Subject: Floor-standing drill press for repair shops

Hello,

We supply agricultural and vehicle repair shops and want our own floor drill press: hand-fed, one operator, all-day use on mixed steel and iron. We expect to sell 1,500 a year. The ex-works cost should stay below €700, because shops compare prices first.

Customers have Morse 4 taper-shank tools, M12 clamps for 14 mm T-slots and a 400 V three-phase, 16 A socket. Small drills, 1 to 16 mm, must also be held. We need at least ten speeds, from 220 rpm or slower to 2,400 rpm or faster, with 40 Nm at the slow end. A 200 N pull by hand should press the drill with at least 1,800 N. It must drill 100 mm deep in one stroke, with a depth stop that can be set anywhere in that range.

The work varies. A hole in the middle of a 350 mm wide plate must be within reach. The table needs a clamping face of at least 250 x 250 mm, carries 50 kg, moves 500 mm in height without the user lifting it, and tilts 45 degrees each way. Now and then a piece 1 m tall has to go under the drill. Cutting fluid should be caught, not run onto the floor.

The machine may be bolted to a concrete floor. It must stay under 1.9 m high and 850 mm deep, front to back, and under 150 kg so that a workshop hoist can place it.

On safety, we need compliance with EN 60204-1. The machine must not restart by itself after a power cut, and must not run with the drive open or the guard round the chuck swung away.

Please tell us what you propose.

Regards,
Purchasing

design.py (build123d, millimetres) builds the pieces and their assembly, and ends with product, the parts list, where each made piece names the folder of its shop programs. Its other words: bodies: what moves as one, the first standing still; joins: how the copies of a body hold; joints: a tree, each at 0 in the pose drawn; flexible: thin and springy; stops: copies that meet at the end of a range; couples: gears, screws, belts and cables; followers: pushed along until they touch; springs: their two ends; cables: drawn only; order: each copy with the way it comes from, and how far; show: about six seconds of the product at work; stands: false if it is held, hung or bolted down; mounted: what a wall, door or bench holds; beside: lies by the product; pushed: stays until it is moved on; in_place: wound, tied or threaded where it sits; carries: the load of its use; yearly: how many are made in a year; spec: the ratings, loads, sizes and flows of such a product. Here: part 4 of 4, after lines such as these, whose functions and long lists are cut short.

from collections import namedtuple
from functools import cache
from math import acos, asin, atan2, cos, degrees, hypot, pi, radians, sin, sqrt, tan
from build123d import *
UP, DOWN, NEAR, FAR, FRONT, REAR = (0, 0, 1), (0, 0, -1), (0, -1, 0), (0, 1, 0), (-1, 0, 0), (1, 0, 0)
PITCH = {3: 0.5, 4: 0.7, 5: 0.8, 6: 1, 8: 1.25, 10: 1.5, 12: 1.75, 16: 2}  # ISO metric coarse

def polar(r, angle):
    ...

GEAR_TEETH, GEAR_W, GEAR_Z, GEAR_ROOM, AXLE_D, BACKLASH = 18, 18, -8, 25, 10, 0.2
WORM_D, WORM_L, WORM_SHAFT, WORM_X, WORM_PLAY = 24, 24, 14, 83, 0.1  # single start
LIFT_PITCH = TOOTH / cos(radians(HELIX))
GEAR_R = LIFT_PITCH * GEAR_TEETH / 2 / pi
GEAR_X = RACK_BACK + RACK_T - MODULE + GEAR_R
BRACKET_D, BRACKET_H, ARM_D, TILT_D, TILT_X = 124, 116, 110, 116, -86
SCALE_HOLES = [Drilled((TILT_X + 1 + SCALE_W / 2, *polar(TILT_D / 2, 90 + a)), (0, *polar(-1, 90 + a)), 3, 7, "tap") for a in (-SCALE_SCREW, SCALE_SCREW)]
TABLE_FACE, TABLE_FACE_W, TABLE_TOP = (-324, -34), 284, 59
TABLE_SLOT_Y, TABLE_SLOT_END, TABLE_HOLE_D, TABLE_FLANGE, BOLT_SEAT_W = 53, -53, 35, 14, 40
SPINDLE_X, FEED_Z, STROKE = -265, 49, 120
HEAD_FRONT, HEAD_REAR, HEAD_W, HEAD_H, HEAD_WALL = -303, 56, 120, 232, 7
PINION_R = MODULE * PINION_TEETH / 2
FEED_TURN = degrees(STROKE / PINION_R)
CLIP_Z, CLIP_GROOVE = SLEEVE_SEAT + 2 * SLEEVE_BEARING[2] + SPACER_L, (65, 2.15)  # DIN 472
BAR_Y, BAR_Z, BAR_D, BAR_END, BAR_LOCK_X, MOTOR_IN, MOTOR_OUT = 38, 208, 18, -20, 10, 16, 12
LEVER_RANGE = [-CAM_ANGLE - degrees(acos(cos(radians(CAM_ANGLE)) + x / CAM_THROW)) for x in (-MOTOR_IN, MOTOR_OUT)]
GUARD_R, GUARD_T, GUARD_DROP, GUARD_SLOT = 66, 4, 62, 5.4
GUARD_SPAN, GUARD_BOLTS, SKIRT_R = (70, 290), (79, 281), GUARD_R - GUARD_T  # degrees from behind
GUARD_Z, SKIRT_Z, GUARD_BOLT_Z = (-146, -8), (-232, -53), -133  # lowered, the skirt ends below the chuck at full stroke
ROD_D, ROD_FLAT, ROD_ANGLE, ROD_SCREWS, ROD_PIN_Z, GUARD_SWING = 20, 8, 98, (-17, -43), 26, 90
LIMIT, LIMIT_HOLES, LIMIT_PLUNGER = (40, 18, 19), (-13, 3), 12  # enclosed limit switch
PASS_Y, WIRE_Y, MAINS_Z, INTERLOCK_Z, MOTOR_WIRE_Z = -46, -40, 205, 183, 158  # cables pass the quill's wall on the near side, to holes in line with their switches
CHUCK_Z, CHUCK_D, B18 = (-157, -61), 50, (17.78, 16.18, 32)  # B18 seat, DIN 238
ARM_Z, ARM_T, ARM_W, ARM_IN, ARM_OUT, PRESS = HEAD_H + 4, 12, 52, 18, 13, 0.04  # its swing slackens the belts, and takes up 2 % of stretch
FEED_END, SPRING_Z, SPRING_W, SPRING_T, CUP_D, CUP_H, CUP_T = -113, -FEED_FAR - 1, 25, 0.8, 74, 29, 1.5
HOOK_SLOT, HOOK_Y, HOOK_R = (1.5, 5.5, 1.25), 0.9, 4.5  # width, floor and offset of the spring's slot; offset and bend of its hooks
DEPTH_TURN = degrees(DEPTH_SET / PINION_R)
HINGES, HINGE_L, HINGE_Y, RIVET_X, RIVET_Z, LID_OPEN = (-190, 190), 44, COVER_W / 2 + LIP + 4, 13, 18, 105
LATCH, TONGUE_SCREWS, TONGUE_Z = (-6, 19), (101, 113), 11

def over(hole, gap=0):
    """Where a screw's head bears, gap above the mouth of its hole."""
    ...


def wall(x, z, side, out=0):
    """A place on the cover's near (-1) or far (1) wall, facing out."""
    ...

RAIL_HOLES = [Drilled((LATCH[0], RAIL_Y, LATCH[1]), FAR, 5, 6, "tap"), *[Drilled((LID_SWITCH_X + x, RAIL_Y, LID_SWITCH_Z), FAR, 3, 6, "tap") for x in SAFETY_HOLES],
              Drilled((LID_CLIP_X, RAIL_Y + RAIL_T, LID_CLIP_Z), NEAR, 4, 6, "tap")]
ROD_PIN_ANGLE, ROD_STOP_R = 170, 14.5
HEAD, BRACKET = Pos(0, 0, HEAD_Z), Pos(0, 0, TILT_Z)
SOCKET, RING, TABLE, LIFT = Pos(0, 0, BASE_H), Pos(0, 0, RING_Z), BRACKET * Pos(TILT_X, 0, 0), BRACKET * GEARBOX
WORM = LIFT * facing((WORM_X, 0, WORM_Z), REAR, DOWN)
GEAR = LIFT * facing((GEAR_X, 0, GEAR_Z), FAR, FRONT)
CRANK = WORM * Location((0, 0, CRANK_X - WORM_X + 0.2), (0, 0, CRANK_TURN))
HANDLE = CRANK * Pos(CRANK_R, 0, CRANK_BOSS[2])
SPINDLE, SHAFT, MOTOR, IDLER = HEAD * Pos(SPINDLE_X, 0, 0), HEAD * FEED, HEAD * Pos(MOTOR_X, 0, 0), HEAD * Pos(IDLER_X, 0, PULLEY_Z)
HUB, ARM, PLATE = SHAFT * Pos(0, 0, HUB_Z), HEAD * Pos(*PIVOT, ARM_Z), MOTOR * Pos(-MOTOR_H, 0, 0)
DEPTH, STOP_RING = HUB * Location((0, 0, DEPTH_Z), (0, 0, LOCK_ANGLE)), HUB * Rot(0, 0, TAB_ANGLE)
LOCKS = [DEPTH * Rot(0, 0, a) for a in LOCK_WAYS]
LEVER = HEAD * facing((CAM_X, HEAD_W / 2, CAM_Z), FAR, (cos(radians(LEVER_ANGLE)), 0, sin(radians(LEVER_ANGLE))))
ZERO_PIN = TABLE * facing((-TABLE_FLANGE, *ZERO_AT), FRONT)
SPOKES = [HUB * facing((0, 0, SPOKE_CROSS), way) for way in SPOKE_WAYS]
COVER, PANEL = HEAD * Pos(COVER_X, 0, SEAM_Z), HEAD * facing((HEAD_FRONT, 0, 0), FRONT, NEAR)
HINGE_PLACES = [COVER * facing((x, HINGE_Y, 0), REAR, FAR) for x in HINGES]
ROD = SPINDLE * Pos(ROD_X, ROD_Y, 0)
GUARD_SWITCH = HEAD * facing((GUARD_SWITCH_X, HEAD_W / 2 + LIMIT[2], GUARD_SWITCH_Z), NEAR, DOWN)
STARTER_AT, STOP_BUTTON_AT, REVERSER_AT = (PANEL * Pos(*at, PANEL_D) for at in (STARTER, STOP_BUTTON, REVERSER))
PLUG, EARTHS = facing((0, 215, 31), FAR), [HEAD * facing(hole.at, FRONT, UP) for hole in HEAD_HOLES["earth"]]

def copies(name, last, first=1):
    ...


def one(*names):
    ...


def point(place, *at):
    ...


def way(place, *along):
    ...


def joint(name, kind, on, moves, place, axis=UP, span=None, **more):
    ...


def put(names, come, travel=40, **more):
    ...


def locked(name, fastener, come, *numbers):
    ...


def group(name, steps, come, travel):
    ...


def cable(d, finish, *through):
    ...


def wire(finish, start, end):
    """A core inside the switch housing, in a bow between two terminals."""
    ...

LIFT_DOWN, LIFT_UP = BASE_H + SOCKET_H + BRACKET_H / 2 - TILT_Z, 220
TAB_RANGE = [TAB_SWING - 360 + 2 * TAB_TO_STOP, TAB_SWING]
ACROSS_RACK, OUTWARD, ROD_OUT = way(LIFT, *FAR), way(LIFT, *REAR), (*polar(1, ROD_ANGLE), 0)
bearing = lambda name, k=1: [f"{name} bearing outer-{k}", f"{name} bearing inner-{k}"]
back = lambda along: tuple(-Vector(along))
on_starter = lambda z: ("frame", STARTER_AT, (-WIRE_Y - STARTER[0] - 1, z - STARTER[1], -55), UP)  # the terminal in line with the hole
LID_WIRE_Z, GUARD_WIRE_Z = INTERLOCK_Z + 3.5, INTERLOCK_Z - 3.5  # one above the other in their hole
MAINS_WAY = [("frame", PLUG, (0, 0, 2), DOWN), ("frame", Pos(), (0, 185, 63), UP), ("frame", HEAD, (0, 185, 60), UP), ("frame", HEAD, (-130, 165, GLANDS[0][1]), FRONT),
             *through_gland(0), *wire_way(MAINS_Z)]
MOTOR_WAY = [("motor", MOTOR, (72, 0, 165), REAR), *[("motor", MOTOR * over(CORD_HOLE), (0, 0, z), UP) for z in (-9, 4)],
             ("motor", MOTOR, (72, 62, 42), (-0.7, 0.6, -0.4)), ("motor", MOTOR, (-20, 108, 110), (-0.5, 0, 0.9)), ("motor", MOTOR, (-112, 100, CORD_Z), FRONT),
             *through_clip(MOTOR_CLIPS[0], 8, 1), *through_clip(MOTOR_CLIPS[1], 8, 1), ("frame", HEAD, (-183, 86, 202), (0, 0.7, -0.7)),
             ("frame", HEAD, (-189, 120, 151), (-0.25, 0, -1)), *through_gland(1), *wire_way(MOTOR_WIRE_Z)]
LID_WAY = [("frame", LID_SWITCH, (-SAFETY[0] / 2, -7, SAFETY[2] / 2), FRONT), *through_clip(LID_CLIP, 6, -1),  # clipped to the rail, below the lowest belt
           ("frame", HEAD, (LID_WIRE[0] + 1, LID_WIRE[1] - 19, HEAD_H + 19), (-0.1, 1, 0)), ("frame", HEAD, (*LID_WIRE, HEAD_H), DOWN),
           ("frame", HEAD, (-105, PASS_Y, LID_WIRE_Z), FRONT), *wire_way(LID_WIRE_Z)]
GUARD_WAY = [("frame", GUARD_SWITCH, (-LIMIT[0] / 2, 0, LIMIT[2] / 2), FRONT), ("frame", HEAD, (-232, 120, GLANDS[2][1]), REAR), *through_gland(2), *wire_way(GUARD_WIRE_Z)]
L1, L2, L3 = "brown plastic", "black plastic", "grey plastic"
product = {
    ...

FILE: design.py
    "bodies": {
        "frame": ["Base-1"],
        "rack": ["Rack-1"],
        "bracket": one("Bracket", "Clamp lever", "Gear axle", "Worm washer", "Tilt scale", "Pivot bolt", "Pivot washer") + copies("Plate screw", 4, 3),
        "gear": ["Lift gear-1"],
        "crank": one("Worm", "Crank", "Grip screw") + ["Small set screw-2"],
        "crank grip": ["Crank grip-1"],
        "table": one("Table", "Pointer", "Plate screw"),
        "zero pin": ["Zero pin-1"],
        "feed": one("Feed shaft", "Feed hub", "Hub pin", "Cup washer") + copies("Spoke", 3) + copies("Feed grip", 3) + copies("Grip cap", 3) + copies("Cup nut", 2),
        "depth collar": one("Depth collar", "Collar pin") + copies("Locking wedge", 2) + copies("Depth lock screw", 2),
        "stop ring": ["Stop ring-1"],
        "quill": one("Quill", "Quill buffer", "Nose bearing outer", "Thrust bearing outer", "Tail bearing outer"),
        "spindle": one("Spindle", "Nose bearing inner", "Thrust shim", "Thrust bearing inner", "Tail bearing inner", "Spindle nut", "Arbor", "Chuck body"),
        "chuck shell": ["Chuck shell-1"],
        "sleeve": one("Drive sleeve", "Pulley key", "Spindle pulley", "Pulley nut") + copies("Sleeve bearing inner", 2) + copies("Sleeve spacer", 2),
        "idler arm": one("Idler arm", "Idler pivot", "Idler pin", "Idler pin circlip") + copies("Idler bearing inner", 2),
        "idler": one("Middle pulley", "Idler spacer", "Idler bore circlip") + copies("Idler bearing outer", 2),
        "motor": one("Motor plate", "Motor body", "Motor cowl", "Motor terminal box", "Cord bush") + copies("Slide bar", 2) + copies("Motor bolt", 6) + copies("Motor lock washer", 6),
        "rotor": one("Motor shaft", "Motor pulley", "Pulley washer") + ["Motor bolt-7", "Motor lock washer-7"],
        "tension lever": ["Tension lever-1"],
        "lid": one("Lid", "Switch tongue") + copies("Hinge lid leaf", 2) + copies("Hinge rivet", 8, 5) + copies("Plate screw", 6, 5),
        "lid screw": ["Lid screw-1"],
        "guard": one("Guard", "Guard rod", "Rod pin") + copies("Pan screw", 8, 7) + copies("Skirt bolt", 2) + copies("Skirt nut", 2),
        "skirt": ["Guard skirt-1"],
        "guard plunger": ["Limit switch plunger-1"],
        "start": ["Start button-1"], "stop": ["Stop button-1"], "emergency": ["Emergency stop head-1"], "knob": ["Reversing knob-1"]},
    "joins": [
        *[[f"{a}-1", f"{b}-1", "press"] for a, b in (("Arbor", "Spindle"), ("Chuck body", "Arbor"))],  # self-holding tapers, which a drift frees
        *[[f"{a}-1", f"{b}-1", "press"] for a, b in (
            ("Gear axle", "Bracket"), ("Tail bearing outer", "Quill"), ("Nose bearing inner", "Spindle"),
            ("Hub pin", "Feed hub"), ("Hub pin", "Feed shaft"), ("Collar pin", "Depth collar"), ("Lever stop pin", "Head"),
            ("Depth stop pin", "Head"), ("Cup pin", "Head"), ("Idler pivot", "Idler arm"), ("Idler pin", "Idler arm"), ("Rod pin", "Guard rod"))],
        *[[f"{a}-{k}", f"{b}-1", "press"] for k in (1, 2) for a, b in (
            ("Sleeve bearing inner", "Drive sleeve"), ("Idler bearing outer", "Middle pulley"), ("Guard stop pin", "Guard holder"))],
        ["Cord bush-1", "Motor terminal box-1", "snap"], ["Grommet-1", "Tray-1", "snap"],
        *[[f"Grip cap-{k}", f"Feed grip-{k}", "glue"] for k in (1, 2, 3)]],

    "joints": [
        joint("swing", "hinge", "frame", "rack", BRACKET, holds_by=one("Bracket", "Column")),
        joint("lift", "slide", "rack", "bracket", BRACKET, span=[LIFT_DOWN, LIFT_UP]),
        joint("gear", "hinge", "bracket", "gear", GEAR),
        joint("crank", "hinge", "bracket", "crank", WORM, span=[360 * z / LIFT_PITCH for z in (LIFT_DOWN, LIFT_UP)], holds_by=one("Worm", "Lift gear")),
        joint("crank grip", "hinge", "crank", "crank grip", HANDLE),
        joint("zero pin", "slide", "table", "zero pin", ZERO_PIN, span=[0, 50], loose=True),
        joint("tilt", "hinge", "bracket", "table", TABLE, REAR, holds_by=one("Table", "Bracket"), after={"zero pin": 50}),
        joint("feed", "hinge", "frame", "feed", SHAFT, span=[0, FEED_TURN]),
        joint("depth stop", "hinge", "feed", "depth collar", HUB, span=[TAB_RANGE[0], DEPTH_TURN], holds_by=one("Locking wedge", "Feed hub")),
        joint("stop ring", "hinge", "frame", "stop ring", STOP_RING, span=TAB_RANGE),
        joint("quill", "slide", "frame", "quill", SPINDLE, DOWN, [0, STROKE]),
        joint("tension", "hinge", "frame", "tension lever", LEVER, DOWN, LEVER_RANGE, holds_by="hand"),
        joint("motor slide", "slide", "frame", "motor", PLATE * Pos(0, 0, BAR_Z), REAR, [-MOTOR_IN, MOTOR_OUT], holds_by=["Clamp lever-2", "Slide bar-2"]),
        joint("motor", "hinge", "motor", "rotor", MOTOR * Pos(0, 0, HEAD_H), DOWN),
        joint("idler arm", "hinge", "frame", "idler arm", ARM, span=[-ARM_IN, ARM_OUT]),  # weight and belts keep it in its bore, and it follows the motor slide
        joint("idler", "hinge", "idler arm", "idler", IDLER, DOWN),
        joint("sleeve", "hinge", "frame", "sleeve", SPINDLE * Pos(0, 0, CLIP_Z), DOWN),
        joint("spindle", "hinge", "quill", "spindle", SPINDLE, DOWN),
        joint("chuck", "hinge", "spindle", "chuck shell", SPINDLE * Pos(0, 0, CHUCK_Z[1] - 30)),
        joint("lid screw", "screw", "frame", "lid screw", COVER * over(RAIL_HOLES[0]), span=[0, 360 * 30], pitch=PITCH[5], comes_out=True),
        joint("lid", "hinge", "frame", "lid", HINGE_PLACES[0], DOWN, [0, LID_OPEN], after={"lid screw": 360 * 30}),
        joint("guard", "hinge", "frame", "guard", ROD, DOWN, [0, GUARD_SWING], holds_by=one("Guard lock screw", "Guard rod")),
        joint("skirt", "slide", "guard", "skirt", SPINDLE * Pos(0, 0, GUARD_BOLT_Z), DOWN, [0, GUARD_DROP], holds_by=one("Skirt bolt", "Guard skirt")),
        joint("guard plunger", "slide", "frame", "guard plunger", GUARD_SWITCH * Pos(LIMIT_PLUNGER, LIMIT[1] / 2, LIMIT[2] / 2), FAR, [-3, 0.5]),
        joint("start", "slide", "frame", "start", STARTER_AT * Pos(0, -11, 0), DOWN, [0, 3]),
        joint("stop", "slide", "frame", "stop", STARTER_AT * Pos(0, 11, 0), DOWN, [0, 3]),
        joint("emergency stop", "slide", "frame", "emergency", STOP_BUTTON_AT, DOWN, [0, 4]),
        joint("reverse", "hinge", "frame", "knob", REVERSER_AT, span=[-60, 60])],
    "stops": [{"joint": name, "at": at, "between": one(a, b)} for name, at, a, b in (
        ("lift", LIFT_DOWN, "Bracket", "Column socket"), ("lift", LIFT_UP, "Lift gear", "Rack"), ("quill", 0, "Quill buffer", "Head"),
        ("quill", STROKE, "Quill", "Guide screw"), *[("stop ring", end, "Stop ring", "Depth stop pin") for end in TAB_RANGE], ("zero pin", 0, "Zero pin", "Table"),
        ("tension", LEVER_RANGE[1], "Tension lever", "Lever stop pin"),
        ("motor slide", -MOTOR_IN, "Slide bar", "Head"), ("idler arm", -ARM_IN, "Idler arm", "Tray screw"), ("idler arm", ARM_OUT, "Idler arm", "Tray screw"),
        ("lid", 0, "Lid", "Tray"), ("lid", LID_OPEN, "Hinge lid leaf", "Hinge tray leaf"), ("guard", 0, "Rod pin", "Guard stop pin"),
        ("skirt", 0, "Guard skirt", "Skirt bolt"), ("skirt", GUARD_DROP, "Guard skirt", "Skirt bolt"))] + [
        {"joint": "motor slide", "at": MOTOR_OUT, "between": ["Slide bar-2", "Clamp lever-2"]},
        {"joint": "guard", "at": GUARD_SWING, "between": ["Rod pin-1", "Guard stop pin-2"]}],
    "couples": [
        {"follows": "gear", "drive": "crank", "ratio": -1 / GEAR_TEETH, "between": one("Lift gear", "Worm")},
        {"follows": "lift", "drive": "gear", "ratio": -radians(GEAR_R), "between": one("Rack", "Lift gear")},
        {"follows": "quill", "drive": "feed", "ratio": radians(PINION_R), "between": one("Quill", "Feed shaft")},
        {"follows": "idler", "drive": "motor", "between": one("Middle pulley", "Motor pulley"), "belt": "Rear belt-1"},
        {"follows": "sleeve", "drive": "idler", "between": one("Spindle pulley", "Middle pulley"), "belt": "Front belt-1"},
        {"follows": "spindle", "drive": "sleeve", "ratio": 1, "between": one("Spindle", "Drive sleeve")}],
    "followers": [{"joint": "guard plunger", "between": one("Limit switch plunger", "Guard rod"), "toward": 1},
                  {"joint": "motor slide", "between": one("Motor plate", "Tension lever"), "pushed": True},  # the belts pull the plate back
                  {"joint": "stop ring", "between": one("Stop ring", "Collar pin"), "pushed": True}],
    "springs": [{"copy": "Return spring-1", "from": ["frame", point(SHAFT, -CUP_D / 2, HOOK_Y, SPRING_Z - SPRING_W / 2)],
                 "to": ["feed", point(SHAFT, HOOK_SLOT[1] + 1, HOOK_Y, SPRING_Z - SPRING_W / 2)]}],
    "cables": [  # none bends tighter than 3 diameters; each is drawn as its sheath, and only earth cores and links apart
        cable(9, "black rubber", *MAINS_WAY, on_starter(MAINS_Z)), cable(8, "black rubber", *MOTOR_WAY, ("frame", REVERSER_AT, (*polar(15, 25), -45), (*polar(-1, 25), 0))),
        *[cable(2.5, "green plastic", *run, ("frame", PANEL, at, NEAR), ("frame", lug, (10, 0, 2), FRONT))
          for run, lug, at in zip((MAINS_WAY, MOTOR_WAY), EARTHS, ((24, 138, 4), (18, 130, 17)))],  # the cables' earth cores
        *[wire(colour, (STARTER_AT, (x, -15, -55)), (REVERSER_AT, (x, -6, -52))) for colour, x in ((L1, -8), (L2, 0), (L3, 8))],
        wire("red plastic", (STARTER_AT, (-14, 0, -55)), (STOP_BUTTON_AT, (4, 0, -46))),
        cable(6, "black rubber", *LID_WAY, on_starter(LID_WIRE_Z)), cable(6, "black rubber", *GUARD_WAY, on_starter(GUARD_WIRE_Z)),
        cable(2.5, "red plastic", *LID_WAY, ("frame", STOP_BUTTON_AT, (-4, 0, -46), UP)),  # their second cores: on to the emergency stop,
        cable(2.5, "red plastic", *GUARD_WAY, on_starter(LID_WIRE_Z))],  # and to the spare terminal that links the two switches
    "order": [  # spokes, grips and fixed screws without a lock washer or lock nut go in with thread-locking compound, but not those that touch plastics
        {"put": ["Base-1"]}, put("Column socket-1", UP), put(copies("Socket bolt", 4), UP), put("Column-1", UP, 150), put(copies("Column set screw", 2), FAR),
        *group("lift", [
            {"put": ["Bracket-1"]}, {"put": ["Worm washer-1"], "path": [back(Vector(OUTWARD) * WORM_X), (0, 0, 80)]},
            {"put": ["Worm-1"], "path": [back(Vector(OUTWARD) * 90), (0, 0, 80)]},
            {"put": ["Lift gear-1"], "path": [(0, 0, -5), back(Vector(OUTWARD) * GEAR_X), (0, 0, 110)]}, put("Gear axle-1", back(ACROSS_RACK), 60),
            {"put": ["Rack-1"], "path": [back(Vector(OUTWARD) * 30), (0, 0, 500)]}], UP, 1140),
        put("Rack ring-1", UP, 400), put("Small set screw-1", FAR), put("Clamp lever-1", FAR, 60),
        put("Crank-1", OUTWARD), put("Small set screw-2", way(CRANK, *FAR)), put("Crank grip-1", OUTWARD), put("Grip screw-1", OUTWARD, 90),
        put("Tilt scale-1", UP), *[put(f"Plate screw-{k + 3}", back(hole.along), 15) for k, hole in enumerate(SCALE_HOLES)],
        put("Table-1", FRONT), put("Pivot washer-1", FRONT), put("Pivot bolt-1", FRONT, 50), put("Zero pin-1", FRONT), put("Pointer-1", UP), put("Plate screw-1", UP),
        put("Head-1", UP, 190), put(copies("Column set screw", 5, 4), REAR), put("Column set screw-3", NEAR),
        *group("sleeve", [{"put": ["Drive sleeve-1"]}, put(bearing("Sleeve"), UP, 150), put(one("Sleeve spacer", "Outer spacer"), UP, 150),
                          put(bearing("Sleeve", 2), UP, 150)], UP, 110),
        put("Head circlip-1", UP, 110), put("Sleeve spacer-2", UP, 110), put("Pulley key-1", REAR),
        *group("quill", [{"put": ["Spindle-1"]}, put(bearing("Nose"), UP, 390), put("Thrust shim-1", UP, 390), put(bearing("Thrust"), UP, 390), put("Quill-1", UP, 390),
                         put(bearing("Tail"), UP, 190), put("Spindle nut-1", UP, 180), put("Quill buffer-1", UP, 370)], DOWN, 355),
        put("Depth stop pin-1", NEAR), put("Pointer-2", NEAR), put("Plate screw-2", NEAR),
        *group("feed", [{"put": ["Feed shaft-1"]}, put("Feed hub-1", NEAR), put("Hub pin-1", UP, 60),  # pinned on the bench, with the hub on a vee block
                        *group("collar", [{"put": ["Depth collar-1"]}, put("Collar pin-1", FAR)], FAR, 220),
                        *[put(f"{name}-{k + 1}", way(place, *REAR)) for k, place in enumerate(LOCKS) for name in ("Locking wedge", "Depth lock screw")], put("Stop ring-1", FAR, 200)], NEAR, 200),
        put("Guide screw-1", FRONT), put("Guide nut-1", FRONT), put("Cup pin-1", FAR),
        put("Return spring-1", FAR, 50), put("Spring cup-1", FAR, 50), put("Cup washer-1", FAR), put("Cup nut-1", FAR), put("Cup nut-2", FAR),  # the cup is turned to wind the spring before it meets its pin
        *group("chuck", [{"put": ["Arbor-1"]}, put(one("Chuck body", "Chuck shell"), DOWN)], DOWN, 130),  # seated while the spindle's bare top end can be backed
        *[put(f"{name}-{k + 1}", way(place)) for name in ("Spoke", "Feed grip", "Grip cap") for k, place in enumerate(SPOKES)],
        put(one("Lever stop pin", "Lever shim"), FAR), put("Tension lever-1", FAR), put("Lever screw-1", FAR), put(copies("Motor cord clip", 2), FAR), put(copies("Pan screw", 10, 9), FAR),
        *group("motor", [{"put": ["Motor plate-1"]}, put(copies("Slide bar", 2), FRONT), *locked("Motor", "bolt", REAR, 2),
                         put(one("Motor body", "Motor cowl", "Motor terminal box", "Motor shaft"), REAR), *locked("Motor", "bolt", FRONT, 6, 3)], REAR, 90),
        put("Clamp lever-2", FAR), put("Cord bush-1", DOWN, 15),
        *group("tray", [{"put": ["Tray-1"]}, put("Latch rail-1", UP), put(copies("Pan screw", 2), UP), *locked("Rail", "nut", DOWN, 2),
                        put("Safety switch-1", UP), put(copies("Switch screw", 2), FAR), put("Grommet-1", UP), put("Lid cable clip-1", FAR), put("Clip screw-1", FAR)], UP, 130),
        *locked("Tray", "screw", UP, 5), put("Spindle pulley-1", UP, 110), put("Pulley nut-1", UP),
        put("Motor pulley-1", UP, 80), put("Pulley washer-1", UP), *locked("Motor", "bolt", UP, 7, 7),
        *group("idler", [
            {"put": ["Idler arm-1"]}, put("Idler pivot-1", DOWN), put("Idler pin-1", UP),
            *group("middle pulley", [{"put": ["Middle pulley-1"]}, put(bearing("Idler", 2), DOWN, 60), put("Idler spacer-1", DOWN),
                                     put(bearing("Idler"), DOWN), put("Idler bore circlip-1", DOWN)], UP, 60), put("Idler pin circlip-1", UP)], UP, 130),
        {"put": ["Rear belt-1"], "in_place": "wound"}, {"put": ["Front belt-1"], "in_place": "wound"},  # endless belts, rolled over the rims with the motor pushed in
        *group("lid", [{"put": ["Lid-1"]}, put("Switch tongue-1", DOWN), put(copies("Plate screw", 6, 5), way(wall(0, TONGUE_Z, -1)))], UP, 90),
        *[put([f"Hinge tray leaf-{k}", f"Hinge lid leaf-{k}"], FAR) for k in (1, 2)],
        put(copies("Hinge rivet", 4), way(wall(0, -RIVET_Z, 1))), put(copies("Hinge rivet", 8, 5), way(wall(0, RIVET_Z, 1))), put("Lid screw-1", NEAR),
        put(copies("Cable gland", 3), FAR), put(copies("Earth lug", 2), FRONT), *locked("Earth", "screw", FRONT, 2),
        *group("switches", [{"put": ["Switch housing-1"]}, put(one("No-volt switch", "Start button", "Stop button"), FRONT, 70),
                            put(one("Emergency stop", "Emergency stop head"), FRONT, 70), put("Emergency stop nut-1", REAR, 80),
                            put(one("Reversing switch", "Reversing knob"), FRONT, 70), put(copies("Tapping screw", 4), FRONT)], FRONT, 40),
        put(copies("Pan screw", 6, 3), FRONT, 90), put("Plug-1", UP),
        *group("guard", [
            {"put": ["Guard holder-1"]}, put(copies("Guard stop pin", 2), UP), put("Guard rod-1", UP, 90), put("Rod pin-1", (*polar(1, ROD_PIN_ANGLE), 0)),
            put("Guard-1", back(ROD_OUT), 20), put(copies("Pan screw", 8, 7), back(ROD_OUT), 20), put("Guard skirt-1", DOWN, 100),
            *[put(f"{name}-{k + 1}", (*polar(side, a), 0), 20) for name, side in (("Skirt bolt", -1), ("Skirt nut", 1)) for k, a in enumerate(GUARD_BOLTS)],
            put("Guard lock screw-1", FAR)], (-1, 0.05, 0), 130),
        put(copies("Holder screw", 2), FAR), put(one("Limit switch", "Limit switch plunger"), FRONT), put(copies("Switch screw", 4, 3), FAR)],
    "show": [{"move": {"crank": 360 * 14}, "seconds": 2, "steady": True}, {"move": {"start": 3}, "seconds": 0.3},
             {"move": {"start": 0, "motor": 1440, "feed": FEED_TURN}, "seconds": 2.2, "steady": True}, {"move": {"motor": 2520, "feed": 0}, "seconds": 1.5, "steady": True}],
    "carries": [{"on": ["Table-1"], "newtons": 600}],
    "stands": False, "mounted": ["Base-1"], "beside": ["Plug-1"],  # free, it tips at about 10 degrees, so it is bolted down; the two floor bolts are the user's

    "spec": {"size": [735, None, 1712], "volts": 400, "watts": 1100,
             "work": [{"drive": "feed", "by": "arm", "out": "quill", "travel": STROKE, "newtons": 2000}],
             "loads": [{"on": "Chuck body-1", "newtons": 2000, "way": UP}, {"joint": "spindle", "newton_metres": 50},
                       {"on": "Table-1", "newtons": 2000, "way": DOWN, "at": point(TABLE, SPINDLE_X - TILT_X - TABLE_HOLE_D, 0, TABLE_TOP)}]}}
